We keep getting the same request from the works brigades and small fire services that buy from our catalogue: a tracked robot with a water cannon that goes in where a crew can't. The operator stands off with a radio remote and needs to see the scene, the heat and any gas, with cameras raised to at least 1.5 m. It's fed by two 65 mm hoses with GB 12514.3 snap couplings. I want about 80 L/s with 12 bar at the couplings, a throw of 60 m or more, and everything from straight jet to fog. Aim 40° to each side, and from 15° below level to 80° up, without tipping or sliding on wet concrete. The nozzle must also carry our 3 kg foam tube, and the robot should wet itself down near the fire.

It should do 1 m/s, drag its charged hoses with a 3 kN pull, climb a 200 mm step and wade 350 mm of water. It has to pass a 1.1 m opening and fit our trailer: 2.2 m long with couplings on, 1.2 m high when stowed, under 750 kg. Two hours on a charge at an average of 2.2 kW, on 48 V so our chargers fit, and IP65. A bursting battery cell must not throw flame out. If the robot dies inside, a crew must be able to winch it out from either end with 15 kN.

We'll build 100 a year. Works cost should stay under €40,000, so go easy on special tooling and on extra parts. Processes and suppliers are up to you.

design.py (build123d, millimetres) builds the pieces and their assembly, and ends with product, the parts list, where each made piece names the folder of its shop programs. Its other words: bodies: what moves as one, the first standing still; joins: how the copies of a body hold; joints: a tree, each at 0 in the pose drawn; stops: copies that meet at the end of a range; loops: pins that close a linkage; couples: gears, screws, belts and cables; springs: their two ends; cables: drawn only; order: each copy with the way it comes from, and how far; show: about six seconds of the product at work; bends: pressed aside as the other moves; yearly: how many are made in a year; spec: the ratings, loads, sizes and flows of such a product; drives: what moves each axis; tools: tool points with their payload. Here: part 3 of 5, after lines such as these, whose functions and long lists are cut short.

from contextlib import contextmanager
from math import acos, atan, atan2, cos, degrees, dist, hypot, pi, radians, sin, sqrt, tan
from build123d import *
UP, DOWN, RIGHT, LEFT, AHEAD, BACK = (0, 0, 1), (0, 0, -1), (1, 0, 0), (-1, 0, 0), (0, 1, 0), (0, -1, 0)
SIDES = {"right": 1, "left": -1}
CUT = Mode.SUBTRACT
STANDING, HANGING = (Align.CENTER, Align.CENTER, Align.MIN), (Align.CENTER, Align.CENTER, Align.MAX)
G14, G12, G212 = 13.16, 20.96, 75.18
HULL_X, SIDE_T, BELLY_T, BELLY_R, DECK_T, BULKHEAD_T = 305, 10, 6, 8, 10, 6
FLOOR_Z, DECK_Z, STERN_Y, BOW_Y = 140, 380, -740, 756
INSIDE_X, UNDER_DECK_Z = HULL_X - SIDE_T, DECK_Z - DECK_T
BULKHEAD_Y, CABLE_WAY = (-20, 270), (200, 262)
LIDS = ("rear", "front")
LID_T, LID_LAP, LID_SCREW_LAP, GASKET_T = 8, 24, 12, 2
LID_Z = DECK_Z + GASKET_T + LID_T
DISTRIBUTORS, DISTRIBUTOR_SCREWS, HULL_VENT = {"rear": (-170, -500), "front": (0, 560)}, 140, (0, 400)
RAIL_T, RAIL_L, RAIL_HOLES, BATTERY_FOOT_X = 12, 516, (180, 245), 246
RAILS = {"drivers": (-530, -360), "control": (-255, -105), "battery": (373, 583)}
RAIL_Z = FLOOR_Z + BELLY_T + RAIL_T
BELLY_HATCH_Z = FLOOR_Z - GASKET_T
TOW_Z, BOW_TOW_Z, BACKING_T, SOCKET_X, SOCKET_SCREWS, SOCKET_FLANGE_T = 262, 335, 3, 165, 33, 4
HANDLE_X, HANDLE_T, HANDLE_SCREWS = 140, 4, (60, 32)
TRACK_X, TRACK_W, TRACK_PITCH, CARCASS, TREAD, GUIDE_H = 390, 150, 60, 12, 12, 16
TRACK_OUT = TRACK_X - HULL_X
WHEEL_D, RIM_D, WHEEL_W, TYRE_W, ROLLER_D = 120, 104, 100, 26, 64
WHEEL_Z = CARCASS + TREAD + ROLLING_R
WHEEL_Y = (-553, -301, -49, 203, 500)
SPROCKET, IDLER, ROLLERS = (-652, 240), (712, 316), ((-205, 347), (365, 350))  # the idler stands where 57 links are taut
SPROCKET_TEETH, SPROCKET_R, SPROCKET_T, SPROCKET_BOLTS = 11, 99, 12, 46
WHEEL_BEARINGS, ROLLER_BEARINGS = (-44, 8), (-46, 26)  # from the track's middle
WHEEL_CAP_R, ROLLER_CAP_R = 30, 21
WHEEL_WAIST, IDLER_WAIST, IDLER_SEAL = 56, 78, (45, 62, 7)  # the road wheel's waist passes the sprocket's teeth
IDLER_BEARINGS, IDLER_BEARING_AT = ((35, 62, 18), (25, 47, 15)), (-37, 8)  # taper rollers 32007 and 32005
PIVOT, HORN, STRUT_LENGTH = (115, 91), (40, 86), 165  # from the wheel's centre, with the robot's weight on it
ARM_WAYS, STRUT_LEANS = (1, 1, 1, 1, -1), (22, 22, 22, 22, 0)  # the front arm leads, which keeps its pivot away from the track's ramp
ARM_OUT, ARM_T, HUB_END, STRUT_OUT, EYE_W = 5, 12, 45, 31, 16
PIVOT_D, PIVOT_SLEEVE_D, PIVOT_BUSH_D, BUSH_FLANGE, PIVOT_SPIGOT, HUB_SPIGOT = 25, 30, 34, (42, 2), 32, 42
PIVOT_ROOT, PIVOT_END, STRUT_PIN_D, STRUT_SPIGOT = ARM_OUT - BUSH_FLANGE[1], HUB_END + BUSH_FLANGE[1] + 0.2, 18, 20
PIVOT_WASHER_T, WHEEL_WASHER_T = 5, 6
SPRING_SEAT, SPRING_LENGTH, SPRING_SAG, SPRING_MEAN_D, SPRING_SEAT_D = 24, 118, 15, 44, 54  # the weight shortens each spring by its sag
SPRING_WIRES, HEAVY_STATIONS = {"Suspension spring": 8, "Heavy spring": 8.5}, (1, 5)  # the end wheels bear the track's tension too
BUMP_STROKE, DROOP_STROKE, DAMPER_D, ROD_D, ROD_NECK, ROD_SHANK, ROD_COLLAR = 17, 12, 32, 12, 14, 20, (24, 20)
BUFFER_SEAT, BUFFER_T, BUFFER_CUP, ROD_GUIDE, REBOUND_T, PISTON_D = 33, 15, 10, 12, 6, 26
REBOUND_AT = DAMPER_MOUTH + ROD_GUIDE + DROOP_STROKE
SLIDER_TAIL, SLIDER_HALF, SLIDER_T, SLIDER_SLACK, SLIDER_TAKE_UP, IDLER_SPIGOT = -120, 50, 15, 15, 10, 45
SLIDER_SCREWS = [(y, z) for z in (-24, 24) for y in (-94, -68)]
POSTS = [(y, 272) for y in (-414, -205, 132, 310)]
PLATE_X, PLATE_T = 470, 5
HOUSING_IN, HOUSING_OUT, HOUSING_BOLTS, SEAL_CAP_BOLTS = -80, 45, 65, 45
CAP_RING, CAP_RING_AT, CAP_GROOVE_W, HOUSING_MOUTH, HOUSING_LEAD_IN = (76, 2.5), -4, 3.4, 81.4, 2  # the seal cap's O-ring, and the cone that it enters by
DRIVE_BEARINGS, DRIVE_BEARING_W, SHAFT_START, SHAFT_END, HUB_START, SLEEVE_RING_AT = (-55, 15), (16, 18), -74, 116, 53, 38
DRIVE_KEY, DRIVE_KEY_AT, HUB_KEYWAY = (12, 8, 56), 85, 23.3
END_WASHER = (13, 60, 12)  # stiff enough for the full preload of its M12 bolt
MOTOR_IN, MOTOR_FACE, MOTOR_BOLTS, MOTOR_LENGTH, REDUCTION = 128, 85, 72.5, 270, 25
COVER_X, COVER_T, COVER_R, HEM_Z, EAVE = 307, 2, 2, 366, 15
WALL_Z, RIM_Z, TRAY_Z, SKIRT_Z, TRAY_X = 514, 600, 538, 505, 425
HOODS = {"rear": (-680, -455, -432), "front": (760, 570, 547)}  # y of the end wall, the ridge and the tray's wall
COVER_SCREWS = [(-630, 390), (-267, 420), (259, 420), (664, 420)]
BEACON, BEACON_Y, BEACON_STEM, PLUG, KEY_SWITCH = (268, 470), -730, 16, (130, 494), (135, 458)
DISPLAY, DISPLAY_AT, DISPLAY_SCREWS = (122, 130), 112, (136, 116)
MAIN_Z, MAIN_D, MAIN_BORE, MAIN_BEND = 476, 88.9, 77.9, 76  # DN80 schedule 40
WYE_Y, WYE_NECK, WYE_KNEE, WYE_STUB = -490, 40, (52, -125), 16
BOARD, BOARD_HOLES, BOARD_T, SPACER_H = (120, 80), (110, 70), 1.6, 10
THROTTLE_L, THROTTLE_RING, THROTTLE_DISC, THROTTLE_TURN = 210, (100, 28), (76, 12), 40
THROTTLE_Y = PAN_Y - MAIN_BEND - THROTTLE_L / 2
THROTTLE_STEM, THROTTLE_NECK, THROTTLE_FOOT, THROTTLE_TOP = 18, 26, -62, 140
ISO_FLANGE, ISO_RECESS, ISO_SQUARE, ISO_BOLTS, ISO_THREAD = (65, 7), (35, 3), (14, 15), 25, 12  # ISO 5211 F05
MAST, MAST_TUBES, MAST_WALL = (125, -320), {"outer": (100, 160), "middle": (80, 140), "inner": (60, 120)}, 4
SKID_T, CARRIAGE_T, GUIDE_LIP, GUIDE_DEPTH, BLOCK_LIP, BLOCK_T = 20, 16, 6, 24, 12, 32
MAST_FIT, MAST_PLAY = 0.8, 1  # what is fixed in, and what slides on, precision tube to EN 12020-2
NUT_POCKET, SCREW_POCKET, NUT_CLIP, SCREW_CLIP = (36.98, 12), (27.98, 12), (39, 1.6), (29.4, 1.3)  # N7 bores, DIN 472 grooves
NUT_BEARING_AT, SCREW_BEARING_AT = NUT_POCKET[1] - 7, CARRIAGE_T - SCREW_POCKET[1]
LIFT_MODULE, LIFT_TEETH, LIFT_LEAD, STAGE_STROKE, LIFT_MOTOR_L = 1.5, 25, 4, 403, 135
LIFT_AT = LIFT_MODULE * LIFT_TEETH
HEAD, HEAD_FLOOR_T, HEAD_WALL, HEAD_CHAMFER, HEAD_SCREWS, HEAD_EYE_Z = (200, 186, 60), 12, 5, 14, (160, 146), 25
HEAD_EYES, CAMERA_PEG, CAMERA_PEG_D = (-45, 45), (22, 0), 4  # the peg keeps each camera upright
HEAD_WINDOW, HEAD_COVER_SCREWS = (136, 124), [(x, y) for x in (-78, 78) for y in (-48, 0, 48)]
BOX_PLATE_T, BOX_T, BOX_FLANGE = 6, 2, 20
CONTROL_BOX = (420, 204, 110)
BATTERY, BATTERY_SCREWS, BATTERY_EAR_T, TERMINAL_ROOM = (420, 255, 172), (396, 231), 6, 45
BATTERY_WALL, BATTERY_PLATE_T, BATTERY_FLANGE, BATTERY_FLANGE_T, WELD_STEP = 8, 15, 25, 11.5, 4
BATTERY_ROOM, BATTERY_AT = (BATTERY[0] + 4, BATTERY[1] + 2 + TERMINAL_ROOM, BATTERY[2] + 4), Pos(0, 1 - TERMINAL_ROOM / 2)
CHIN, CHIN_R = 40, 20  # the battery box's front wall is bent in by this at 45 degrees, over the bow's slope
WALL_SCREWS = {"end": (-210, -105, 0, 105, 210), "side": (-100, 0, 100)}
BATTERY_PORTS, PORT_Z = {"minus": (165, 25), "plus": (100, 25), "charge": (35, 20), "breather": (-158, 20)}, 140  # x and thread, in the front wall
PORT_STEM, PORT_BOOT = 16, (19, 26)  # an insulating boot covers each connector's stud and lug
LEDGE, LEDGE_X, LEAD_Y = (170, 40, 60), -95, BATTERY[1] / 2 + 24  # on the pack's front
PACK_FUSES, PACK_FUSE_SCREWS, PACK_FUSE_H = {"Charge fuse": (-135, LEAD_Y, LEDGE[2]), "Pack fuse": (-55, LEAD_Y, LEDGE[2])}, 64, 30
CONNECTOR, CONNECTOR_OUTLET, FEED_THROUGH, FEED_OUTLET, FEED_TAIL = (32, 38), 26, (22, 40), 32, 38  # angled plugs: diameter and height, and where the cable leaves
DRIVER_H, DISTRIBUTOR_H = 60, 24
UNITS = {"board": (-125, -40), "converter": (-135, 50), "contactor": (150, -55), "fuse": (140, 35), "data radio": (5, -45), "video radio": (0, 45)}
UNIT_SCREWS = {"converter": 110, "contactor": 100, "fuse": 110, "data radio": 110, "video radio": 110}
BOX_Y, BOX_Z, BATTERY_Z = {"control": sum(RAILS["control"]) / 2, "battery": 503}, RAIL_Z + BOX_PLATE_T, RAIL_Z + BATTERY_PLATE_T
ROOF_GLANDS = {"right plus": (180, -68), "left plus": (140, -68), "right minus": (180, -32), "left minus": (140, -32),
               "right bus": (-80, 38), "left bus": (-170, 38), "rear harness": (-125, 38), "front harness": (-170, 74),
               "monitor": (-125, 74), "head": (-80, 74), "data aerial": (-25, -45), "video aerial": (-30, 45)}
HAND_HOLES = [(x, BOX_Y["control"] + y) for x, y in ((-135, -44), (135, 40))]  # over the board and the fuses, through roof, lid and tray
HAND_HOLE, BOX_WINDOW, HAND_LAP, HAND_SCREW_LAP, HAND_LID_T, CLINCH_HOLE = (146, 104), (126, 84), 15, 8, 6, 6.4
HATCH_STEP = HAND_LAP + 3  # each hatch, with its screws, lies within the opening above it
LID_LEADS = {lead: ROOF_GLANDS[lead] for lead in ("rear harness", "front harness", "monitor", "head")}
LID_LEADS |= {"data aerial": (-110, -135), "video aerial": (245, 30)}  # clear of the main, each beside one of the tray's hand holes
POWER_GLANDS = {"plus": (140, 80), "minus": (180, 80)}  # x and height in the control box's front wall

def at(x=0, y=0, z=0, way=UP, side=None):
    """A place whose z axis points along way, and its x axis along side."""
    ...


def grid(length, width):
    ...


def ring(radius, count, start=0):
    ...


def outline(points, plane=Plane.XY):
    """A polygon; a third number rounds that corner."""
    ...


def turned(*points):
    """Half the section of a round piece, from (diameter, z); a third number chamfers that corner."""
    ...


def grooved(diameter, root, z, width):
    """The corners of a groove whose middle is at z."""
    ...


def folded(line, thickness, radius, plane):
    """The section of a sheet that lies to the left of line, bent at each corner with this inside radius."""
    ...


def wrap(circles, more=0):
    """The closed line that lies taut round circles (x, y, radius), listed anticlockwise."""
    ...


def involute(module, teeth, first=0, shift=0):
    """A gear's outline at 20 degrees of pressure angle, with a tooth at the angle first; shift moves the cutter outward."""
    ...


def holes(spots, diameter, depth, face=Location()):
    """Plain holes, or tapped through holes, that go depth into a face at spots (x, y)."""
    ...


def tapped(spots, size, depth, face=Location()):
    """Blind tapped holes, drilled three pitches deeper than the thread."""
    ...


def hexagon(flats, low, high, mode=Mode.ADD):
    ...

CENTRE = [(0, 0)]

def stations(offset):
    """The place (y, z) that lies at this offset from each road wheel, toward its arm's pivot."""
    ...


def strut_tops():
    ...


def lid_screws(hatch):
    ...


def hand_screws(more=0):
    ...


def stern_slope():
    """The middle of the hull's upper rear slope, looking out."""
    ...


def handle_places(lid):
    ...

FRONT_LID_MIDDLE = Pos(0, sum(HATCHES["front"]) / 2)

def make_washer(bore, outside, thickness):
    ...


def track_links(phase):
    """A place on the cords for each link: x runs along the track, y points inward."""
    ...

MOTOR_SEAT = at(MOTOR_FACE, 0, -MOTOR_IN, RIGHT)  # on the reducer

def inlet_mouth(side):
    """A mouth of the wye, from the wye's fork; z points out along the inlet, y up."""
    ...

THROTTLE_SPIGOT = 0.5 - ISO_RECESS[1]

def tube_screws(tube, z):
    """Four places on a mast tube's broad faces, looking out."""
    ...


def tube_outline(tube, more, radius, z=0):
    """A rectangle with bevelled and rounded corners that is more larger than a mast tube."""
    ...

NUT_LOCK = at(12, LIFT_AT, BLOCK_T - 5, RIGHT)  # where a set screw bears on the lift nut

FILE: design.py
def make_mast_block():
    """The top stage's floor: it slides in the middle tube and carries the lift nut"""
    top = Pos(0, 0, BLOCK_T)
    with BuildPart() as block:
        extrude(tube_outline("middle", -2 * MAST_WALL - MAST_PLAY, 4), BLOCK_LIP)
        extrude(tube_outline("inner", -2 * MAST_WALL - MAST_FIT, 3), BLOCK_T)
        extrude(Face(wrap([(0, 0, 22), (0, -LIFT_AT, 15)])), BLOCK_T, dir=UP, mode=CUT)
        holes([(0, LIFT_AT)], 24, BLOCK_T, top)
        holes(CENTRE, 4, 20, NUT_LOCK * Pos(0, 0, 16))
        for place in tube_screws("inner", (BLOCK_LIP + BLOCK_T) / 2):
            holes(CENTRE, 4, 16 if place.position.Y < 0 else 22, place)
    return block.part


LIFT_FACE, GEAR_DROP, GEAR_FLAT, NUT_TOP = 8, 2, 3.2, 15  # the gears run under the carriage; the nut's top stands over its underside


def make_lift_gear():
    with BuildPart() as gear:
        extrude(involute(LIFT_MODULE, LIFT_TEETH), LIFT_FACE, dir=DOWN)
        Cylinder(10, 2 * LIFT_FACE, align=HANGING)
        Hole(4)
        holes(CENTRE, 4, 10, at(10, 0, -1.5 * LIFT_FACE, RIGHT))
    return gear.part


def make_climbing_nut():
    """A gear with a Tr 16 x 4 thread that climbs the fixed screw"""
    with BuildPart() as nut:
        extrude(Pos(0, 0, -GEAR_DROP) * involute(LIFT_MODULE, LIFT_TEETH), LIFT_FACE, dir=DOWN)
        revolve(turned((0, -GEAR_DROP), (27, -GEAR_DROP), (27, NUT_BEARING_AT), (25, NUT_BEARING_AT), (25, 12), (23.9, 12), (23.9, 13.3), (25, 13.3), (25, NUT_TOP, 0.3), (0, NUT_TOP)))
        Hole(8)
    return nut.part


def make_lift_nut():
    with BuildPart() as nut:
        Cylinder(12, 28, align=HANGING)
        Hole(8)
    return nut.part


def make_lead_screw(lower_end, top):
    with BuildPart() as screw:
        revolve(turned(*lower_end, (16, 0), (16, top, 1), (0, top)))
        holes(CENTRE, 6, 14, Pos(0, 0, top))
    return screw.part


FIXED_SCREW_TOP, LIFT_SCREW_TOP = SKID_T + NUT_TOP + STAGE_STROKE, BLOCK_T + STAGE_STROKE


def make_fixed_screw():
    return make_lead_screw([(0, 16), (6, 16), (6, 0)], FIXED_SCREW_TOP)


def gear_flat(side):
    """The flat for a lift gear's set screw."""
    with Locations((side * (GEAR_FLAT + 1), 0, -CARRIAGE_T - GEAR_DROP - 1.5 * LIFT_FACE)):
        Box(2, 8, LIFT_FACE, mode=CUT)


def make_lift_screw():
    gear, shoulder = -CARRIAGE_T - GEAR_DROP, 8 - SCREW_POCKET[1]
    with BuildPart() as screw:
        add(make_lead_screw([(0, gear - 2 * LIFT_FACE), (7.98, gear - 2 * LIFT_FACE, 0.5), (7.98, gear), (12, gear),
                             *grooved(12, 11.5, shoulder - 8.55, 1.1), (12, shoulder), (16, shoulder)], LIFT_SCREW_TOP))
        gear_flat(-1)
    return screw.part


def make_lift_motor():
    with BuildPart() as motor:
        revolve(turned((0, 30), (8.1, 30), (8.1, -3), (21.95, -3), (21.95, 0), (42, 0), (42, LIFT_MOTOR_L, 2), (0, LIFT_MOTOR_L)))
        holes(ring(17, 2), 4, 8, at(way=DOWN))
    return motor.part


def make_lift_motor_shaft():
    end = -CARRIAGE_T - GEAR_DROP - 2 * LIFT_FACE
    with BuildPart() as shaft:
        revolve(turned((0, end), (7.98, end, 0.5), (7.98, 29.8), (0, 29.8)))
        gear_flat(1)
    return shaft.part


def head_form(wall):
    """The head's outside, or with a wall the room in it, with the window over the plugs and less the four screw posts."""
    width, length, height = HEAD
    with BuildPart() as form:
        Box(width - 2 * wall, length - 2 * wall, height - wall, align=STANDING)
        chamfer(form.edges().filter_by_position(Axis.Z, 1, height), HEAD_CHAMFER - 0.6 * wall)
        if wall:
            holes(grid(*HEAD_SCREWS), 12, height, Pos(0, 0, height))
            extrude(outline([(*p, 12) for p in grid(*HEAD_WINDOW)]), height)
    return form.part


def head_eyes():
    return [at(0, -HEAD[1] / 2, HEAD_EYE_Z, BACK), *[at(x, HEAD[1] / 2, HEAD_EYE_Z, AHEAD) for x in HEAD_EYES]]


GAS_PORT = at(-HEAD[0] / 2, 0, HEAD_EYE_Z, LEFT)  # the gas sensor's head stands outside, in free air


def make_head_shell():
    """A hood over units that are sealed themselves."""
    with BuildPart() as shell:
        add(head_form(0))
        add(head_form(HEAD_WALL), mode=CUT)
        tapped(grid(*HEAD_SCREWS), 5, 12, at(way=DOWN))
        holes(HEAD_COVER_SCREWS, 4, HEAD_WALL, Pos(0, 0, HEAD[2]))
        for place in head_eyes():
            holes(CENTRE, 25.5, HEAD_WALL, place)
            holes([CAMERA_PEG], CAMERA_PEG_D + 0.2, HEAD_WALL, place)
        holes(CENTRE, 25.5, HEAD_WALL, GAS_PORT)
    return shell.part


def make_head_cover():
    with BuildPart() as cover:
        extrude(outline([(*p, 8) for p in grid(*[size - 2 * HEAD_CHAMFER - 2 for size in HEAD[:2]])]), -COVER_T)
        holes(HEAD_COVER_SCREWS, 4.5, COVER_T)
    return cover.part


HEAD_GLAND, HEAD_DISTRIBUTOR, TRUNK_PLUG, FLOOR_CHAMFER = (-68, 40), at(36, side=AHEAD), (26, 46), 9


def make_head_floor():
    width, length, _ = HEAD
    with BuildPart() as floor:
        Box(width, length, HEAD_FLOOR_T, align=STANDING)
        chamfer(floor.edges().filter_by(Axis.Z), HEAD_CHAMFER)
        chamfer(floor.edges().group_by(Axis.Z)[0], FLOOR_CHAMFER)
        holes(grid(*HEAD_SCREWS), 5.5, HEAD_FLOOR_T, Pos(0, 0, HEAD_FLOOR_T))
        holes([HEAD_GLAND], 16, HEAD_FLOOR_T, Pos(0, 0, HEAD_FLOOR_T))
        holes(CENTRE, 12, HEAD_FLOOR_T, Pos(0, 0, HEAD_FLOOR_T))
        tapped(ring(DISTRIBUTOR_SCREWS / 2, 2), 4, 8, Pos(0, 0, HEAD_FLOOR_T) * HEAD_DISTRIBUTOR)
    return floor.part


# ---------------------------------------------------------------- boxes and electric units


def box_screws():
    width, length, _ = CONTROL_BOX
    return grid(width + BOX_FLANGE + 2, length - 90)


def box_feet(box):
    x, (rear, front) = BATTERY_FOOT_X if box == "battery" else RAIL_HOLES[1], [y - BOX_Y[box] for y in RAILS[box]]
    return [(-x, rear), (x, rear), (x, front), (-x, front)]


def unit_screws(unit):
    return [(UNITS[unit][0] + s * UNIT_SCREWS[unit] / 2, UNITS[unit][1]) for s in (-1, 1)]


def make_control_box_plate():
    with BuildPart() as plate:
        extrude(outline([(*p, 12) for p in grid(2 * RAIL_HOLES[1] + 24, CONTROL_BOX[1] + 4)]), -BOX_PLATE_T)
        holes(box_feet("control"), 7, BOX_PLATE_T)
        holes(box_screws(), 5, BOX_PLATE_T)
        holes([spot for unit in UNIT_SCREWS for spot in unit_screws(unit)], 4, BOX_PLATE_T)
        holes(grid(*BOARD_HOLES), 3, BOX_PLATE_T, Pos(*UNITS["board"]))
    return plate.part


def box_glands():
    """Where cables leave the control box, through its roof and its front wall."""
    _, length, height = CONTROL_BOX
    return [at(x, y, height) for x, y in ROOF_GLANDS.values()] + [at(x, length / 2, z, AHEAD) for x, z in POWER_GLANDS.values()]


def make_control_box_hood():
    """Four walls folded down from the roof, two of them with a foot."""
    width, length, height = CONTROL_BOX
    x, y, inset = width / 2, length / 2, 2 * BOX_T + 1
    with BuildPart() as hood:
        line = [(x + BOX_FLANGE, BOX_T), (x, BOX_T), (x, height), (-x, height), (-x, BOX_T), (-x - BOX_FLANGE, BOX_T)]
        extrude(folded(line, BOX_T, BOX_T, Plane.XZ), y - inset, both=True)
        extrude(folded([(y, 0), (y, height), (-y, height), (-y, 0)], BOX_T, BOX_T, Plane.YZ), x - inset, both=True)
        holes(box_screws(), 6, BOX_T, Pos(0, 0, BOX_T))
        for place in box_glands():
            holes(CENTRE, 20.5, BOX_T, place)
        for centre in HAND_HOLES:
            roof = Pos(*centre) * Pos(0, -BOX_Y["control"], height)
            extrude(roof * outline([(*p, 26) for p in grid(*BOX_WINDOW)]), -BOX_T, mode=CUT)
            holes(hand_screws(-HATCH_STEP), CLINCH_HOLE, BOX_T, roof)
    return hood.part


def make_battery_box_plate():
    """The floor of a welded flameproof box, with an ear for each foot; floor, walls and lid are as thick as 10 bar from a burst cell asks."""
    x, y = BATTERY_ROOM[0] / 2 + BATTERY_WALL + WELD_STEP, BATTERY_ROOM[1] / 2 + BATTERY_WALL - WELD_STEP
    tip, (rear, front) = BATTERY_FOOT_X + 12, [foot[1] + s * 20 for foot, s in zip(box_feet("battery")[1:], (1, -1))]
    half = [(tip, -y, 8), (tip, rear, 8), (x, rear, 8), (x, front, 8), (tip, front, 8), (tip, BATTERY_ROOM[1] / 2 - CHIN, 8)]
    with BuildPart() as plate:
        extrude(outline(half + [(-a, b, r) for a, b, r in reversed(half)]), -BATTERY_PLATE_T)
        holes(box_feet("battery"), 12, BATTERY_PLATE_T)
        tapped(grid(*BATTERY_SCREWS), 6, 7.5, BATTERY_AT)
    return plate.part


END_WALL_W, BATTERY_WALL_H = BATTERY_ROOM[0] + 2 * (BATTERY_WALL - WELD_STEP), BATTERY_ROOM[2] - BATTERY_FLANGE_T


def make_battery_box_side():
    y = BATTERY_ROOM[1] / 2
    with BuildPart() as wall:
        extrude(outline([(-y, 0), (y - CHIN, 0), (y, CHIN, CHIN_R), (y, BATTERY_WALL_H), (-y, BATTERY_WALL_H)]), -BATTERY_WALL)
    return wall.part


def make_battery_box_back():
    """The end walls stop short of the corners, which leaves a step for each weld."""
    with BuildPart() as wall:
        Box(END_WALL_W, BATTERY_WALL_H, BATTERY_WALL, align=(Align.CENTER, Align.MIN, Align.MAX))
    return wall.part


def make_battery_box_front():
    """Its chin meets the floor's edge in a vee, which is welded through."""
    line = [(0, -BATTERY_WALL - CHIN), (CHIN, -BATTERY_WALL), (BATTERY_WALL_H, -BATTERY_WALL)]
    with BuildPart() as wall:
        extrude(folded(line, BATTERY_WALL, CHIN_R, Plane.YZ), END_WALL_W / 2, both=True)
        for x, thread in BATTERY_PORTS.values():
            holes([(-x, PORT_Z)], thread, BATTERY_WALL)
    return wall.part


def battery_lid_screws():
    x, y = [size / 2 + BATTERY_FLANGE - 9 for size in BATTERY_ROOM[:2]]
    return [(along, s * y) for s in (-1, 1) for along in WALL_SCREWS["end"]] + [(s * x, along) for s in (-1, 1) for along in WALL_SCREWS["side"]]


def battery_lid_outline():
    return outline([(*p, 12) for p in grid(*[size + 2 * BATTERY_FLANGE for size in BATTERY_ROOM[:2]])])


def make_battery_box_flange(stock=0):
    """Its face is the lid's flame path."""
    with BuildPart() as flange:
        extrude(battery_lid_outline(), BATTERY_FLANGE_T + stock)
        extrude(outline([(*p, 4) for p in grid(*BATTERY_ROOM[:2])]), BATTERY_FLANGE_T + stock, mode=CUT)
        holes(battery_lid_screws(), 8, BATTERY_FLANGE_T + stock, at(way=DOWN))
    return flange.part


def make_battery_box_lid():
    with BuildPart() as lid:
        extrude(battery_lid_outline(), -BATTERY_PLATE_T)
        holes(battery_lid_screws(), 9, BATTERY_PLATE_T)
        for place in handle_places(Location()):
            tapped(grid(*HANDLE_SCREWS), 6, 7.5, place)
    return lid.part


def make_battery():
    """The pack has a ledge for its terminals and fuses, a sunk grip at each end, and in each corner an ear whose screw is driven from above."""
    width, length, height = BATTERY
    with BuildPart() as battery:
        extrude(outline([(*p, 8) for p in grid(width, length)]), height)
        ledge = [(0, 0), (LEDGE[1], CHIN), LEDGE[1:], (0, LEDGE[2])]
        extrude(Pos(LEDGE_X, length / 2) * outline(ledge, Plane.YZ), LEDGE[0] / 2, both=True)
        with Locations(*[(*p, BATTERY_EAR_T) for p in grid(*BATTERY_SCREWS)]):
            Box(26, 26, height, align=STANDING, mode=CUT)
        with Locations(*[(s * (width / 2 - 40), 0, height) for s in (-1, 1)]):
            Box(64, 110, 35, align=HANGING, mode=CUT)
            Box(14, 110, 10, align=HANGING)
        holes(grid(*BATTERY_SCREWS), 7, BATTERY_EAR_T, at(way=DOWN))
        for place in PACK_FUSES.values():
            holes(ring(PACK_FUSE_SCREWS / 2, 2), 4, 10, Pos(*place))
    return battery.part


def make_battery_pad():
    with BuildPart() as pad:
        Box(250, 180, BATTERY_ROOM[2] - BATTERY[2], align=STANDING)
    return pad.part


def make_footed_unit(screws, width, height):
    """An electric unit with a screw hole in a foot at each end."""
    with BuildPart() as unit:
        extrude(outline([(*p, 4) for p in grid(screws + 12, width)]), 3)
        extrude(outline([(*p, 6) for p in grid(screws - 14, width - 2)]), height)
        holes(ring(screws / 2, 2), 4.5, 3, Pos(0, 0, 3))
    return unit.part


def make_head_distributor():
    """The mast cord's angled plug stands on it, in line with the cord's gland."""
    with BuildPart() as distributor:
        add(make_footed_unit(DISTRIBUTOR_SCREWS, 44, DISTRIBUTOR_H))
        with Locations((HEAD_GLAND[1], 0)):
            Cylinder(TRUNK_PLUG[0] / 2, TRUNK_PLUG[1], align=STANDING)
    return distributor.part


DRIVER_FEET = (RAIL_HOLES[1] - RAIL_HOLES[0], RAILS["drivers"][1] - RAILS["drivers"][0])


def make_motor_driver():
    with BuildPart() as driver:
        extrude(outline([(*p, 5) for p in grid(84, 190)]), 6)
        extrude(outline([(*p, 8) for p in grid(80, 150)]), DRIVER_H)
        holes(grid(*DRIVER_FEET), 7, 6, Pos(0, 0, 6))
    return driver.part


def make_panel_unit(stem, depth, *head):
    """A round unit on a threaded stem; head lists the corners (diameter, height) of what stands outside the panel."""
    with BuildPart() as unit:
        revolve(turned((0, -depth), (stem, -depth, 0.8), (stem, 0), *head))
    return unit.part


def make_camera():
    with BuildPart() as camera:
        add(make_panel_unit(25, 16, (56, 0), (56, 18), (58, 18), (58, 28, 2), (44, 28), (42, 24), (0, 24)))
        with Locations(CAMERA_PEG):
            Cylinder(CAMERA_PEG_D / 2, HEAD_WALL - 1, align=HANGING)
    return camera.part


def make_flat_camera():
    return make_panel_unit(25, 16, (50, 0), (50, 8, 2), (34, 8), (26, 16), (0, 16))


def make_side_camera():
    return make_panel_unit(25, 14, (56, 0), (56, 40, 2), (44, 40), (38, 54), (22, 62), (0, 62))


def make_jet_camera():
    return make_panel_unit(16, 14, (36, 0, 2), (36, 44), (40, 44), (40, 62, 1), (30, 62), (30, 58), (0, 58))


def make_headlamp():
    return make_panel_unit(25, 16, (84, 0), (84, 14, 3), (70, 14), (68, 11), (0, 11))


def make_obstacle_sensor():
    return make_panel_unit(25, 30, (34, 0), (34, 6, 1.5), (0, 6))


def make_gas_sensor():
    """Air reaches its cells through a ring of ports in its splash guard."""
    with BuildPart() as sensor:
        add(make_panel_unit(25, 15, (52, 0), (52, 38, 3), (0, 38)))
        holes(ring(15, 8), 7, 4, Pos(0, 0, 38))
    return sensor.part


def make_stop_button():
    return make_panel_unit(25, 30, (32, 0), (32, 12), (20, 12), (20, 22), (42, 22), (42, 34, 5), (0, 34))


def make_key_switch():
    return make_panel_unit(16, 24, (24, 0), (24, 6), (19, 6), (19, 20, 3), (0, 20))


def make_sensor_plug():
    return make_panel_unit(16, 14, (28, 0), (28, 5), (20, 5), (20, 18), (25, 18), (25, 40), (20, 40), (20, 62), (12, 72), (0, 72))


def make_charging_socket():
    """A screwed flange, and a fluted cap."""
    with BuildPart() as socket:
        add(make_panel_unit(25, 16, (76, 0), (76, SOCKET_FLANGE_T, 1), (54, SOCKET_FLANGE_T), (54, 16), (60, 16), (60, 32, 3), (16, 32), (16, 36), (0, 36)))
        holes(ring(SOCKET_SCREWS, 12, 15), 10, 16, Pos(0, 0, 32))
        holes(ring(SOCKET_SCREWS, 4, 45), 4.5, SOCKET_FLANGE_T, Pos(0, 0, SOCKET_FLANGE_T))
    return socket.part


def make_hull_vent():
    return make_panel_unit(20, 8, (30, 0), (30, 14, 2), (0, 14))


def make_battery_connector(thread):
    with BuildPart() as connector:
        add(make_panel_unit(thread, PORT_STEM, (38, 0), (38, 5), (CONNECTOR[0], 5), (*CONNECTOR, 3), (0, CONNECTOR[1])))
        Cylinder(PORT_BOOT[0] / 2, PORT_STEM + PORT_BOOT[1], align=HANGING)
    return connector.part


def make_feed_through():
    """A bulkhead connector, with a straight plug under it and an angled plug on top."""
    with BuildPart() as connector:
        add(make_panel_unit(20, 8, (28, 0), (28, 4), (FEED_THROUGH[0], 4), (*FEED_THROUGH, 3), (0, FEED_THROUGH[1])))
        Cylinder(8.5, FEED_TAIL, align=HANGING)
    return connector.part


def make_antenna():
    return make_panel_unit(12, 14, (16, 0), (16, 36), (14, 40), (13, 372, 2), (0, 372))


def make_pressure_transmitter():
    return make_panel_unit(G14, 11, (22, 0), (22, 24, 2), (0, 24))


def make_drain_valve():
    return make_panel_unit(G14, 8, (20, 0), (20, 26, 2), (0, 26))


def make_drip_valve():
    with BuildPart() as valve:
        revolve(turned((0, -5), (G14, -5, 0.8), (G14, 0), (0, 0)))
        hexagon(17, 0, 7)
    return valve.part


def make_port_plug():
    with BuildPart() as plug:
        revolve(turned((0, -10), (G14, -10, 0.8), (G14, 0), (0, 0)))
        hexagon(6, -5, 0, CUT)
    return plug.part


def make_air_vent():
    """An angle valve that lets the air out as the inlet fills."""
    with BuildPart() as vent:
        revolve(turned((0, -10), (G14, -10, 0.8), (G14, 8), (17, 8), (17, 34, 3), (0, 34)))
        hexagon(17, 0, 8)
        with Locations(at(0, 0, 24, AHEAD)):
            Cylinder(7, 48, align=STANDING)
        with Locations((0, 54, 14)):
            Cylinder(10, 30, align=STANDING)
    return vent.part


def make_beacon_base():
    with BuildPart() as base:
        revolve(turned((0, -37), (66, -37, 2), (66, 4), (78, 6), (78, 10), (74, 10), (74, 32), (84, 32), (84, 41, 1), (0, 41)))
        with Locations(at(0, HOODS["rear"][0] - BEACON_Y, 0, AHEAD)):
            Cylinder(14, 24, align=HANGING)
            Cylinder(8, BEACON_STEM, align=STANDING)
    return base.part


def make_beacon_lens():
    with BuildPart() as lens:
        revolve(outline([(0, 41), (32, 41), (32, 79, 28), (0, 79)], Plane.XZ))
    return lens.part


def make_beacon_cage():
    with BuildPart() as cage:
        for angle in range(0, 180, 45):
            extrude(folded([(36, 41), (36, 84), (-36, 84), (-36, 41)], 2, 29, Plane.XZ.rotated((0, 0, angle))), 1, both=True)
        with Locations((0, 0, 81)):
            Cylinder(8, 4, align=STANDING)
    return cage.part


def make_display():
    with BuildPart() as display:
        Box(DISPLAY[0] + 28, DISPLAY[1] + 6, 12, align=HANGING)
        Box(DISPLAY[0] - 1, DISPLAY[1] - 1, COVER_T + 1, align=STANDING)
        holes(grid(*DISPLAY_SCREWS), 4, 8)
    return display.part


def make_sprinkler_valve():
    with BuildPart() as valve:
        revolve(turned((0, -13), (G12, -13, 1), (G12, 0), (26, 0), (26, 22), (40, 28), (40, 52), (32, 58), (32, 66), (G12, 66), (G12, 51), (0, 51)))
        hexagon(28, 0, 9)
        holes(CENTRE, 18.1, 33, at(-21, 0, 40, LEFT))
        holes(CENTRE, 12, 70, Pos(0, 0, 55))
    return valve.part


def make_valve_handle():
    """The valve's plug, with its port open, and its wing."""
    with BuildPart() as handle:
        revolve(turned((0, -11.9), (18, -11.9), (18, 24), (0, 24)))
        with Locations((0, 0, 24)):
            Box(8, 44, 8, align=STANDING)
        Cylinder(6, 20, rotation=(90, 0, 0), mode=CUT)
    return handle.part


# ---------------------------------------------------------------- standard parts

FLATS = {3: 5.5, 4: 7, 5: 8, 6: 10, 8: 13, 10: 16, 12: 18, 16: 24, 20: 26, 25: 32}
SOCKET_HEADS = {3: (5.5, 2.5), 4: (7, 3), 5: (8.5, 4), 6: (10, 5), 8: (13, 6), 10: (16, 8)}
BUTTON_HEADS = {4: (7.6, 2.5), 5: (9.5, 3), 6: (10.5, 4), 8: (14, 5)}
HEX_HEADS = {5: 3.5, 8: 5.3, 10: 6.4, 12: 7.5}


def make_cap_screw(size, length):
    head, key = SOCKET_HEADS[size]
    with BuildPart() as screw:
        revolve(turned((0, -length), (size, -length, 0.4), (size, 0), (head, 0), (head, size, size / 10), (0, size)))
        hexagon(key, 0.45 * size, size, CUT)
    return screw.part


def make_button_screw(size, length):
    (head, key), height = BUTTON_HEADS[size], 0.55 * size
    with BuildPart() as screw:
        revolve(turned((0, -length), (size, -length, 0.4), (size, 0), (head, 0), (head, 0.15 * height), (0.85 * head, 0.55 * height), (0.45 * head, height), (0, height)))
        hexagon(key, 0.4 * height, height, CUT)
    return screw.part


def make_countersunk_screw(size, length):
    with BuildPart() as screw:
        revolve(turned((0, -length), (size, -length, 0.4), (size, -0.62 * size), (2.24 * size, 0), (0, 0)))
        hexagon(BUTTON_HEADS[size][1], -0.45 * size, 0, CUT)
    return screw.part


def make_hex_bolt(size, length):
    with BuildPart() as bolt:
        revolve(turned((0, -length), (size, -length, 0.6), (size, 0), (0, 0)))
        hexagon(FLATS[size], 0, HEX_HEADS[size])
    return bolt.part


def make_stud(size, length):
    with BuildPart() as stud:
        revolve(turned((0, -length), (size, -length, 0.6), (size, 0), (0, 0)))
    return stud.part


def make_nut(size, height, collar=0):
    with BuildPart() as nut:
        hexagon(FLATS[size], 0, height)
        if collar:
            revolve(turned((0, height), (0.94 * FLATS[size], height), (0.8 * FLATS[size], height + collar), (0, height + collar)))
        Hole(size / 2)
    return nut.part


def make_insert(size, length):
    with BuildPart() as insert:
        Cylinder((size + 1) / 2, length, align=HANGING)
        Hole(size / 2)
    return insert.part


def make_clinch_nut():
    with BuildPart() as nut:
        revolve(turned((5, -0.9), (CLINCH_HOLE, -0.9), (CLINCH_HOLE, 0), (8.7, 0), (8.7, 2), (5, 2)))
    return nut.part


def make_set_screw(size, length):
    with BuildPart() as screw:
        revolve(turned((0, -length), (size, -length, 0.5), (size, 0), (0, 0)))
        hexagon(size / 2, -2, 0, CUT)
    return screw.part


def make_key(width, height, length):
    with BuildPart() as key:
        with BuildSketch():
            SlotOverall(length, width)
        extrude(amount=height)
    return key.part


def make_clip(groove, outside, thickness, mouth):
    with BuildPart() as clip:
        add(make_washer(groove, outside, thickness))
        Box(outside, mouth, thickness, align=(Align.MIN, Align.CENTER, Align.MIN), mode=CUT)
    return clip.part


def make_inner_ring(bore, outside, width):
    land = bore + 0.32 * (outside - bore)
    with BuildPart() as race:
        revolve(turned((bore, 0, 0.3), (land, 0), (land, width), (bore, width, 0.3)))
    return race.part


def make_outer_ring(bore, outside, width):
    """With the balls and both seals."""
    land, rim = bore + 0.32 * (outside - bore) + 0.1, bore + 0.68 * (outside - bore)
    with BuildPart() as race:
        revolve(turned((land, 0.3), (rim, 0.3), (rim, 0), (outside, 0, 0.3), (outside, width, 0.3), (rim, width), (rim, width - 0.3), (land, width - 0.3)))
    return race.part


def make_cone(bore, outside, width):
    """A taper roller bearing's inner ring with its rollers; its large end is down."""
    with BuildPart() as cone:
        revolve(turned((bore, 0, 1), (outside - 6, 0), (outside - 11, width - 1), (bore + 6, width - 1), (bore + 6, width), (bore, width, 0.3)))
    return cone.part


def make_cup(outside, width):
    with BuildPart() as cup:
        revolve(turned((outside - 5.9, 0), (outside, 0), (outside, width, 1), (outside - 10.9, width), (outside - 10.9, width - 1)))
        split(bisect_by=Plane.XY.offset(4))
    return cup.part


def make_lip_seal(bore, outside, width):
    """Its hollow faces down."""
    with BuildPart() as seal:
        revolve(turned((bore, 0), (bore + 3, 0), (bore + 4, width / 2), (outside - 4, width / 2), (outside - 3, 0), (outside, 0), (outside, width), (bore, width)))
    return seal.part


def make_o_ring(bore, cord):
    with BuildPart() as seal:
        Torus((bore + cord) / 2, cord / 2)
    return seal.part


def make_gland(size, cable, cap, height):
    with BuildPart() as gland:
        revolve(turned((0, -8), (size, -8), (size, 5.5), (cap, 5.5), (cap, height - 6), (cap - 0.8, height - 4), (size, height), (0, height)))
        hexagon(size + 3, 0, 3.5)
        Hole(cable / 2)
    return gland.part


def make_pillar(size, height, stud):
    with BuildPart() as pillar:
        hexagon(FLATS[size], 0, height)
        Cylinder(size / 2, stud, align=HANGING)
        holes(CENTRE, size, 7, Pos(0, 0, height))
    return pillar.part


# ---------------------------------------------------------------- where each copy goes, in the order of assembly

# Thread lock seals the screws and towing rings that pass into the hull, and locks inlet adapters, baffle, nozzle tip, fog ring and sprinkler cap.
# The drive housings' flanges with their screws, the idlers' caps, and the G 1/4 and G 1/2 threads, go in with sealant. Worm cases, arm hubs, idlers,
# lift gears and screws, and the battery box's joint get water-resistant EP 2 grease; seals and O-rings get silicone grease.
# Flat rubber gaskets are drawn as cut
places, bodies, joins, joints, couples, loops, stops, springs, bends, drives = {}, {"hull": []}, [], [], [], [], [], [], [], []
benches = [[]]  # the steps of the whole, then those of each group that is being built aside


def spot(place, x=0, y=0, z=0):
    return [round(v, 3) for v in (place * Pos(x, y, z)).position]


def axis(place, sign=1):
    return [round(sign * v, 6) for v in place.z_axis.direction]


def put(piece, spots, body="hull"):
    """Places copies of a piece, and gives their names."""
    there = places.setdefault(piece, [])
    names = [f"{piece}-{len(there) + k + 1}" for k in range(len(spots))]
    there += spots
    bodies.setdefault(body, []).extend(names)
    return names


def step(names, way=None, travel=150, **more):
    benches[-1].append({"put": names, **({"from": list(way), "travel": travel} if way else {}), **more})


def fit(piece, place, way=None, body="hull", travel=150, **held):
    """Puts one copy in from way; held names the joins that keep it, as weld=other."""
    name, = put(piece, [place], body)
    step([name], way, travel)
    joins.extend([name, other, kind] for kind, others in held.items() for other in ([others] if isinstance(others, str) else others))
    return name


def fasten(piece, face, spots=CENTRE, body="hull", travel=40, then=()):
    """Puts screws, nuts or stems into a face at spots (x, y); then lists the rest of their way out."""
    names = put(piece, [face * Pos(*p) for p in spots], body)
    if then:
        step(names, path=[axis(face, travel), *then])
    else:
        step(names, axis(face), travel)
    return names


def fasten_from_the_side(piece, face, spots, body, travel, sideways=12):
    """Where there is no room above them, screws are brought in from outside their circle."""
    for x, y in spots:
        fasten(piece, face, [(x, y)], body, travel, [axis(face * at(way=(x, y, 0), side=UP), sideways), axis(face, -5)])


def bearing(name, place, way, inner_body, outer_body, seat, travel=150):
    """A sealed bearing; seat names what each ring is pressed on or into. Shafts at k5 are drawn at their nominal size"""
    rings = put(f"{name} inner ring", [place], inner_body) + put(f"{name} outer ring", [place], outer_body)
    step(rings, way, travel)
    joins.extend([rings[k], piece, "press"] for k, piece in enumerate(seat) if piece)


def panel_unit(piece, face, spots, nut, thickness=COVER_T, body="hull", then=()):
    """A unit's stem goes through a panel, and a nut draws it tight."""
    fasten(piece, face, spots, body)
    fasten(nut, face * at(0, 0, -thickness, DOWN), [(x, -y) for x, y in spots], body, then=then)


def clinch(sheet, face, spots, thickness):
    """Presses nuts into the underside of a sheet."""
    nuts = fasten("Clinch nut M5", face * at(0, 0, -thickness, DOWN), [(x, -y) for x, y in spots], travel=120)
    joins.extend([nut, sheet, "press"] for nut in nuts)


def close_hand_holes(piece, z, screw, more=0):
    for centre in HAND_HOLES:
        way_out = [(0, 0, RIM_Z + 40 - z), (4 * centre[0], 0, 0)]
        step(put(piece, [at(*centre, z)]), path=way_out)
        step(put(screw, [at(*centre, z) * Pos(*p) for p in hand_screws(more)]), path=way_out)


def end_stop(place, body):
    """A large washer screwed to the end of a shaft."""
    washer, = fasten("Stop washer", place, body=body)
    fasten("Cap screw M6x12", place * Pos(0, 0, 2), body=body)
    return washer


@contextmanager
def aside(group, way=None, travel=300, **more):
    benches.append([])
    yield
    steps = benches.pop()
    benches[-1].append({"group": group, "steps": steps})
    step([f"@{group}"], way, travel, **more)


def joint(name, kind, on, place, sign=1, **more):
    """A joint along the z axis of place; the body that it moves has its name."""
    joints.append({"name": name, "type": kind, "on": on, "moves": name, "at": spot(place), "axis": axis(place, sign), **more})


def outward(side, y, z, out=0):
    """A place out from the hull's side, looking outward."""
    return at(side * (HULL_X + out), y, z, (side, 0, 0))


def upright(side, inner, thickness, y=0, z=0):
    """The place of a plate that is drawn as seen from the right, with its inner face that far from the middle."""
    return at(inner + thickness if side > 0 else -inner, y, z, RIGHT)

def build_hull():
    belly = fit("Belly", at())
    for piece, bay in (("Floor rail", "control"), ("Battery rail", "battery")):
        for y in RAILS[bay]:
            fit(piece, at(0, y, RAIL_Z), UP, travel=300, weld=belly)
    fit("Hatch frame", at(z=RAIL_Z), UP, travel=300, weld=belly)
    towing_points = {"Stern doubler": at(0, STERN_Y, TOW_Z, BACK), "Bow beam": at(0, BOW_Y, BOW_TOW_Z, AHEAD, LEFT)}
    for piece, wall in towing_points.items():
        fit(piece, wall * Pos(0, 0, -BELLY_T), axis(wall, -1), weld=belly)
    walls = []
    for name, s in SIDES.items():
        out = (s, 0, 0)
        with aside(f"{name} hull side", out):
            wall = fit("Hull side", upright(s, INSIDE_X, SIDE_T), weld=belly)
            for piece, spots in (("Pivot pin", stations(PIVOT)), ("Upper strut pin", strut_tops()), ("Roller axle", ROLLERS), ("Plate post", POSTS)):
                pins = put(piece, [outward(s, *p) for p in spots])
                step(pins, out)
                joins.extend([pin, wall, "weld"] for pin in pins)
            fit("Jack lug", jack_lug(s), out, weld=wall)
            fit("Tensioner pad", outward(s, *IDLER, -SIDE_T), (-s, 0, 0), weld=wall)
        walls.append(wall)
    bulkheads = [fit("Bulkhead", at(0, y - BULKHEAD_T / 2, 0, BACK), UP, travel=300, weld=[belly, *walls]) for y in BULKHEAD_Y]
    deck = fit("Deck", at(z=DECK_Z), UP, weld=[belly, *walls, *bulkheads])
    for s in SIDES.values():
        for y, z in COVER_SCREWS:
            fit("Cover lug", upright(s, HULL_X - 8, 8, y, z) * Rot(0, 0, 0 if z < DECK_Z + 25 else 180), UP, weld=deck)
    for wall in towing_points.values():
        fasten("Towing ring", wall)
    panel_unit("Charging socket", stern_slope(), [(SOCKET_X, 0)], "Panel nut M25", BELLY_T, then=[(0, 150, 0), (0, 0, 200)])
    fasten("Button screw M4x10", stern_slope() * Pos(SOCKET_X, 0, SOCKET_FLANGE_T), ring(SOCKET_SCREWS, 4, 45))
    fit("Socket nameplate", at(SOCKET_X, STERN_Y, 286, BACK), BACK, glue=belly)


def jack_lug(side):
    return at(side * (HULL_X + 12), IDLER[0] + SLIDER_TAIL - SLIDER_SLACK - 14, IDLER[1], BACK)


def drive_motor_at(side):
    return at(side * (HULL_X + HOUSING_IN - MOTOR_IN), SPROCKET[0] + MOTOR_FACE, SPROCKET[1], AHEAD, LEFT)


def build_drive(name, s):
    hub, out, inward, body, rotor = outward(s, *SPROCKET), (s, 0, 0), (-s, 0, 0), f"{name} sprocket", f"{name} drive rotor"
    first_link = track_links(0)[0].position
    shaft_at = hub * Rot(0, 0, s * degrees(atan2(first_link.Y - SPROCKET[1], first_link.X - SPROCKET[0])))
    reducer_at = hub * Pos(0, 0, HOUSING_IN)
    with aside(f"{name} bearing housing", path=[[-s * 170, 0, 0], [0, 200, 0], [0, 0, 300]]):
        fit("Drive housing", hub)
        with aside(f"{name} sprocket shaft", out):
            shaft = fit("Sprocket shaft", shaft_at, body=body)
            bearing("Drive bearing", hub * Pos(0, 0, DRIVE_BEARINGS[0]), inward, body, "hull", (shaft, None))
            fit("Bearing spacer", hub * Pos(0, 0, DRIVE_BEARINGS[0] + DRIVE_BEARING_W[0]), out)
            bearing("Sprocket bearing", hub * Pos(0, 0, DRIVE_BEARINGS[1]), out, body, "hull", (shaft, None))
        with aside(f"{name} seal cap", out):
            cap = fit("Seal cap", hub * Pos(0, 0, HOUSING_OUT))
            fit("Shaft seal", hub * Pos(0, 0, HOUSING_OUT - 5), inward, press=cap)
            fit("Cap O-ring", hub * Pos(0, 0, HOUSING_OUT + CAP_RING_AT), inward)
        fasten("Cap screw M5x16", hub * Pos(0, 0, HOUSING_OUT + 6), ring(SEAL_CAP_BOLTS, 4))
    fasten("Cap screw M10x25", hub, ring(HOUSING_BOLTS, 4))
    with aside(f"{name} geared motor", path=[[-s * 61, 0, 0], [0, 120, 0], [0, 0, 300]]):
        case, output, coupling = (put("Reducer case", [reducer_at]), put("Reducer output", [shaft_at * Pos(0, 0, HOUSING_IN)], body),
                                  put("Reducer input", [reducer_at * MOTOR_SEAT], rotor))
        step(case + output + coupling)
        motor_at = drive_motor_at(s)
        motor = put("Drive motor", [motor_at]) + put("Drive rotor", [motor_at], rotor)
        step(motor, AHEAD)
        fasten("Cap screw M10x25", motor_at * Pos(0, 0, 12), ring(MOTOR_BOLTS, 4, 45))
    fasten("Cap screw M8x90", hub, ring(HOUSING_BOLTS, 4, 45), travel=120)
    joins.append([motor[1], coupling[0], "clamp"])  # the reducer's clamp hub, without its slit and screw
    with aside(f"{name} seal sleeve", out):
        fit("Seal sleeve", hub, body=body)
        fit("Shaft O-ring", hub * Pos(0, 0, SLEEVE_RING_AT), inward, body)
    fit("Sprocket key", shaft_at * at(15, 0, DRIVE_KEY_AT, RIGHT, UP), axis(shaft_at * at(way=RIGHT)), body, 10)
    with aside(f"{name} sprocket", out):
        fit("Sprocket hub", shaft_at, body=body)
        face = shaft_at * Pos(0, 0, TRACK_OUT + SPROCKET_T / 2)
        sprocket = fit("Sprocket", face, out, body)
        fasten("Cap screw M10x25", face, ring(SPROCKET_BOLTS, 6), body)
    fit("End washer", hub * Pos(0, 0, SHAFT_END + 1), out, body)
    fasten("Bolt M12x35", hub * Pos(0, 0, SHAFT_END + 1 + END_WASHER[2]), body=body)
    joint(body, "hinge", "hull", at(s * TRACK_X, *SPROCKET, LEFT))
    joint(rotor, "hinge", "hull", motor_at)
    couples.append({"follows": rotor, "drive": body, "ratio": s * REDUCTION, "between": coupling + output, "unit": True})
    drives.append({"joint": body, "by": motor, "rated": 220, "peak": 440, "speed": 720, "brake": True})
    return sprocket


def build_wheel(name, place, carrier, idler=False):
    """A road wheel or an idler, on the axle that carrier holds; gives the tyre that runs on the track."""
    out, inward, face = axis(place), axis(place, -1), WHEEL_W / 2 - 4
    shoulder = place * Pos(0, 0, IDLER_BEARING_AT[1] + IDLER_BEARINGS[1][2] if idler else WHEEL_BEARINGS[1] + 14.2)
    with aside(name, out):
        wheel = fit("Idler wheel" if idler else "Road wheel", place, body=name)
        fit("Tyre", place * Pos(0, 0, -WHEEL_W / 2), inward, name, glue=wheel)
        tyre = fit("Tyre", place * Pos(0, 0, WHEEL_W / 2 - TYRE_W), out, name, glue=wheel)
        if idler:
            bearing("Large idler bearing", place * Pos(0, 0, IDLER_BEARING_AT[0]), inward, carrier, name, (None, wheel))
            bearing("Small idler bearing", shoulder * at(way=DOWN), out, carrier, name, (None, wheel))
            fit("Idler seal", place * at(0, 0, IDLER_SEAL[2] - face, DOWN), inward, name, press=wheel)
        else:
            for piece, z, way in zip(("Inboard bearing", "Wheel bearing"), WHEEL_BEARINGS, (inward, out)):
                bearing(piece, place * Pos(0, 0, z), way, carrier, name, (None, wheel))
    fasten("Washer M12", shoulder, body=carrier)
    fasten("Lock nut M12", shoulder * Pos(0, 0, WHEEL_WASHER_T), body=carrier)
    fit("Wheel cap", place * Pos(0, 0, face), out, name)
    fasten("Button screw M4x10", place * Pos(0, 0, face + 4), ring(WHEEL_CAP_R, 6), name)
    return tyre


def build_station(name, s, k):
    """A swing arm with its strut and its road wheel."""
    out, inward, arm, wheel = (s, 0, 0), (-s, 0, 0), f"{name} arm", f"{name} wheel"
    y, pivot, horn, top = WHEEL_Y[k], stations(PIVOT)[k], stations(HORN)[k], strut_tops()[k]
    middle = at(s * (HULL_X + ARM_OUT + ARM_T / 2), y, WHEEL_Z, (ARM_WAYS[k], 0, 0), (0, ARM_WAYS[k], 0))
    fit("Pivot sleeve", outward(s, *pivot), out)
    with aside(arm, out):
        plate = fit("Swing arm", middle * Pos(0, 0, ARM_T / 2), body=arm)
        hub = fit("Arm hub", outward(s, *pivot), out, arm, weld=plate)
        fit("Wheel axle", outward(s, y, WHEEL_Z), out, arm, weld=plate)
        fit("Lower strut pin", outward(s, *horn), out, arm, weld=plate)
        fit("Pivot bush", outward(s, *pivot, HUB_END), out, arm, press=hub)
        fit("Pivot bush", outward(s, *pivot, ARM_OUT) * at(way=DOWN), inward, arm, press=hub)
        for end, way in ((ARM_OUT - BUSH_FLANGE[1] / 2, inward), (HUB_END + BUSH_FLANGE[1] / 2 + 0.1, out)):
            fit("Pivot O-ring", outward(s, *pivot, end), way, arm)
    fasten("Pivot washer", outward(s, *pivot, PIVOT_END))
    fasten("Lock nut M16", outward(s, *pivot, PIVOT_END + PIVOT_WASHER_T))
    strut = at(s * (HULL_X + STRUT_OUT), *horn, (0, top[0] - horn[0], top[1] - horn[1]))
    damper, rod = f"{name} damper", f"{name} damper rod"
    with aside(f"{name} strut", out):
        tube, piston, pad, buffer = unit = (put("Damper body", [strut], damper) + put("Damper rod", [strut], rod)
                                            + put("Bump stop", [strut * Pos(0, 0, BUFFER_SEAT)], rod) + put("Rebound buffer", [strut * Pos(0, 0, REBOUND_AT)], rod))
        step(unit)
        spring = fit("Heavy spring" if k + 1 in HEAVY_STATIONS else "Suspension spring", strut * Pos(0, 0, SPRING_SEAT), axis(strut, -1), travel=180)
        step(put("Spring seat", [strut], rod), path=[axis(strut, 2.2), axis(strut * at(way=LEFT), 60)])
    for body, eye in (("hull", top), (arm, horn)):
        fit("E-clip 12", outward(s, *eye, STRUT_OUT + EYE_W / 2 + 0.3), BACK, body, 25)
    tyre = build_wheel(wheel, outward(s, y, WHEEL_Z, TRACK_OUT), arm)
    crank, base = dist(pivot, horn), dist(pivot, top)
    rest, *ends = [degrees(acos((crank**2 + base**2 - (STRUT_LENGTH + more) ** 2) / (2 * crank * base))) for more in (0, DROOP_STROKE, -BUMP_STROKE)]
    droop, bump = [round(rest - end, 2) for end in ends]
    joint(arm, "hinge", "hull", at(s * (HULL_X + 25), *pivot, LEFT), ARM_WAYS[k], range=[droop, bump])
    joint(wheel, "hinge", arm, at(s * TRACK_X, y, WHEEL_Z, LEFT))
    joint(damper, "hinge", "hull", at(s * (HULL_X + STRUT_OUT), *top, LEFT))
    joint(rod, "slide", damper, strut * Pos(0, 0, 80))
    loops.append({"between": [rod, arm], "at": spot(strut), "axis": RIGHT})
    stops.extend([{"joint": arm, "at": droop, "between": [buffer, tube]}, {"joint": arm, "at": bump, "between": [piston, tube]}])
    bends.append([pad, tube])
    springs.append({"copy": spring, "from": [rod, spot(strut, z=SPRING_SEAT)], "to": [damper, spot(strut, z=SPRING_SEAT + SPRING_LENGTH)]})
    return wheel, tyre


def build_running_gear(name, s):
    out, inward = (s, 0, 0), (-s, 0, 0)
    runners = [build_station(f"{name} {k + 1}", s, k) for k in range(len(WHEEL_Y))]
    sprocket = build_drive(name, s)
    for k, centre in enumerate(ROLLERS):
        body, place = f"{name} roller {k + 1}", outward(s, *centre, TRACK_OUT)
        with aside(body, out):
            roller = fit("Top roller", place, body=body)
            for z, way in zip(ROLLER_BEARINGS, (inward, out)):
                bearing("Roller bearing", place * Pos(0, 0, z), way, "hull", body, (None, roller))
        end_stop(place * Pos(0, 0, ROLLER_BEARINGS[1] + 9.3), "hull")
        fit("Roller cap", place * Pos(0, 0, WHEEL_W / 2 + 4), out, body)
        fasten("Button screw M4x10", place * Pos(0, 0, WHEEL_W / 2 + 4), ring(ROLLER_CAP_R, 4), body)
        joint(body, "hinge", "hull", at(s * TRACK_X, *centre, LEFT))
        runners.append((body, roller))
    runners.append((f"{name} idler", build_wheel(f"{name} idler", outward(s, *IDLER, TRACK_OUT), "hull", idler=True)))
    joint(f"{name} idler", "hinge", "hull", at(s * TRACK_X, *IDLER, LEFT))
    track, = put("Track", [at(s * TRACK_X, way=RIGHT)])
    couples.extend({"follows": body, "drive": f"{name} sprocket", "between": [rim, sprocket], "belt": track} for body, rim in runners)
    step([track], in_place="wound")  # an endless belt that is levered on over the slack idler, and drawn at rest on the hull
    fit("Side plate", upright(s, PLATE_X, PLATE_T), out)
    step(put("Button screw M8x16", [outward(s, *p, PLATE_X + PLATE_T - HULL_X) for p in POSTS]), out)


def build_tensioner(name, s):
    """The jack screw sets the slider and four bolts clamp it, so it is listed with the hull and not as a joint"""
    out = (s, 0, 0)
    with aside(f"{name} tensioner", out):
        slider = fit("Idler slider", outward(s, *IDLER, SLIDER_T))
        fit("Idler axle", outward(s, *IDLER), out, weld=slider)
    fasten("Washer M10", outward(s, *IDLER, SLIDER_T), SLIDER_SCREWS)
    fasten("Bolt M10x40", outward(s, *IDLER, SLIDER_T + 4), SLIDER_SCREWS)
    fasten("Nut M12", jack_lug(s))
    fasten("Jack screw", jack_lug(s) * Pos(0, 0, 50 - SLIDER_SLACK - 14), travel=52)


FOOTED = {"converter": "Voltage converter", "contactor": "Contactor", "fuse": "Fuse block", "data radio": "Data radio", "video radio": "Video radio"}


def build_board(piece, floor, body="hull"):
    fasten("Board spacer", floor, grid(*BOARD_HOLES), body)
    fit(piece, floor * Pos(0, 0, SPACER_H), axis(floor), body)
    fasten("Cap screw M3x6", floor * Pos(0, 0, SPACER_H + BOARD_T), grid(*BOARD_HOLES), body)


def driver_at(side):
    return at(side * sum(RAIL_HOLES) / 2, sum(RAILS["drivers"]) / 2, BELLY_HATCH_Z + RAIL_T)


def build_belly_hatch():
    fit("Belly gasket", at(z=FLOOR_Z), DOWN, travel=100)
    with aside("belly hatch", DOWN, 100):
        hatch = fit("Belly hatch", at(z=BELLY_HATCH_Z))
        for y in RAILS["drivers"]:
            fit("Floor rail", at(0, y, BELLY_HATCH_Z + RAIL_T), UP, weld=hatch)
        for s in SIDES.values():
            fit("Motor driver", driver_at(s), UP)
            fasten("Cap screw M6x16", driver_at(s) * Pos(0, 0, 6), grid(*DRIVER_FEET))
    fasten("Countersunk screw M8x25", at(z=BELLY_HATCH_Z - BELLY_T, way=DOWN, side=LEFT), lid_screws("belly"))


BATTERY_FLOOR = at(0, BOX_Y["battery"], BATTERY_Z)


def battery_port(port):
    """A place on the battery box's front wall, under the hatch: z points ahead, y up."""
    return BATTERY_FLOOR * at(BATTERY_PORTS[port][0], BATTERY_ROOM[1] / 2 + BATTERY_WALL, PORT_Z, AHEAD, LEFT)


def build_handles(lid):
    for place in handle_places(lid):
        fit("Lifting handle", place, UP)
        fasten("Button screw M6x10", place * Pos(0, 0, HANDLE_T), grid(*HANDLE_SCREWS))


def build_battery_box():
    """The box stays in the hull; the pack goes in and out from above, past the connectors."""
    floor, pack, (x, y) = BATTERY_FLOOR, BATTERY_FLOOR * BATTERY_AT, [size / 2 + BATTERY_WALL for size in BATTERY_ROOM[:2]]
    lid = floor * Pos(0, 0, BATTERY_ROOM[2] + BATTERY_PLATE_T)
    with aside("battery box", UP):
        plate = fit("Battery box plate", floor)
        sides = [fit("Battery box side", floor * upright(s, x - BATTERY_WALL, BATTERY_WALL), UP, travel=200, weld=plate) for s in SIDES.values()]
        ends = [fit(piece, floor * at(0, s * y, 0, (0, s, 0), (-s, 0, 0)), (0, s, 0), travel=200, weld=[plate, *sides])
                for piece, s in (("Battery box front", 1), ("Battery box back", -1))]
        fit("Battery box flange", floor * Pos(0, 0, BATTERY_ROOM[2] - BATTERY_FLANGE_T), UP, weld=sides + ends)
        for port, piece in zip(BATTERY_PORTS, ("Battery connector", "Battery connector", "Charging connector", "Box breather")):
            fasten(piece, battery_port(port), travel=60)
    fasten("Cap screw M10x25", floor, box_feet("battery"), travel=250)
    with aside("battery", UP):
        battery = fit("Battery", pack)
        for piece, place in PACK_FUSES.items():
            fit(piece, pack * Pos(*place), UP)
            fasten("Cap screw M4x10", pack * Pos(*place) * Pos(0, 0, 3), ring(PACK_FUSE_SCREWS / 2, 2))
        fit("Battery pad", pack * Pos(0, 0, BATTERY[2]), UP, glue=battery)
    fasten("Cap screw M6x12", pack * Pos(0, 0, BATTERY_EAR_T), grid(*BATTERY_SCREWS), travel=250)
    fit("Battery box lid", lid, UP)
    fasten("Cap screw M8x25", lid, battery_lid_screws())
    build_handles(lid)


def build_electrics():
    floor, roof = at(0, BOX_Y["control"], BOX_Z), BOX_Z + CONTROL_BOX[2]
    build_belly_hatch()
    with aside("control box", path=[(0, 0, 20), (0, -11, 0), (0, 0, 300)]):
        fit("Control box plate", floor)
        build_board("Controller board", floor * Pos(*UNITS["board"]))
        for unit, piece in FOOTED.items():
            fit(piece, floor * Pos(*UNITS[unit]), UP)
            fasten("Cap screw M4x10", floor * Pos(0, 0, 3), unit_screws(unit))
        with aside("control box hood", UP):
            hood = fit("Control box hood", floor)
            for centre in HAND_HOLES:
                clinch(hood, at(*centre, roof), hand_screws(-HATCH_STEP), BOX_T)
            for place in box_glands():
                panel_unit("Gland M20", floor * place, CENTRE, "Panel nut M20", BOX_T)
        fasten("Cap screw M5x10", floor * Pos(0, 0, BOX_T), box_screws())
    fasten("Cap screw M6x16", floor, box_feet("control"))
    build_battery_box()
    for hatch in LIDS:
        lid = at(z=LID_Z)
        fit(f"{hatch.capitalize()} lid gasket", at(z=DECK_Z + GASKET_T), UP)
        fit(f"{hatch.capitalize()} lid", lid, UP)
        fasten("Cap screw M8x20", lid, lid_screws(hatch))
        fit("Distributor", lid * Pos(*DISTRIBUTORS[hatch]), UP)
        fasten("Cap screw M4x10", lid * Pos(*DISTRIBUTORS[hatch], 3), ring(DISTRIBUTOR_SCREWS / 2, 2))
    build_handles(at(z=LID_Z) * FRONT_LID_MIDDLE)
    for lead, place in LID_LEADS.items():
        fasten("Aerial connector" if "aerial" in lead else "Mast connector" if lead == "head" else "Harness connector", at(0, BOX_Y["control"], LID_Z), [place])
    fasten("Hull vent", at(z=LID_Z), [HULL_VENT])


def close_service_way():
    """The way to the fuses and the controller is shut last, each hatch through the opening above it."""
    close_hand_holes("Box hatch", BOX_Z + CONTROL_BOX[2] + BOX_T, "Button screw M5x8", -HATCH_STEP)
    fasten("Hatch gasket", at(z=LID_Z + GASKET_T), HAND_HOLES, travel=200)
    close_hand_holes("Lid hatch", LID_Z + GASKET_T + HAND_LID_T, "Cap screw M5x16")
    close_hand_holes("Tray hatch", TRAY_Z + 2 * COVER_T, "Button screw M5x8", HATCH_STEP)


WYE = at(0, WYE_Y, MAIN_Z)
INLETS = {name: WYE * inlet_mouth(s) for name, s in SIDES.items()}
THROTTLE = at(0, THROTTLE_Y, MAIN_Z, LEFT)
THROTTLE_MOUNT = THROTTLE * Pos(0, 0, THROTTLE_TOP)


def build_throttle_drive():
    """The actuator goes on once the manifold is welded."""
    actuator = put("Throttle actuator", [THROTTLE_MOUNT]) + put("Throttle output", [THROTTLE_MOUNT * Pos(0, 0, THROTTLE_SPIGOT)], "throttle")
    step(actuator, LEFT)
    flange, bolts = THROTTLE_MOUNT * at(0, 0, -ISO_FLANGE[1], DOWN), ring(ISO_BOLTS, 4, 45)
    for s, pair in ((1, bolts[:2]), (-1, bolts[2:])):
        fasten("Cap screw M6x16", flange, pair, then=[(0, 0, s * 20), (0, -150, 0)])
    joint("throttle", "hinge", "hull", THROTTLE, range=[0, THROTTLE_TURN])
    drives.append({"joint": "throttle", "by": actuator, "rated": 50, "peak": 60, "speed": 15})  # its worm locks itself
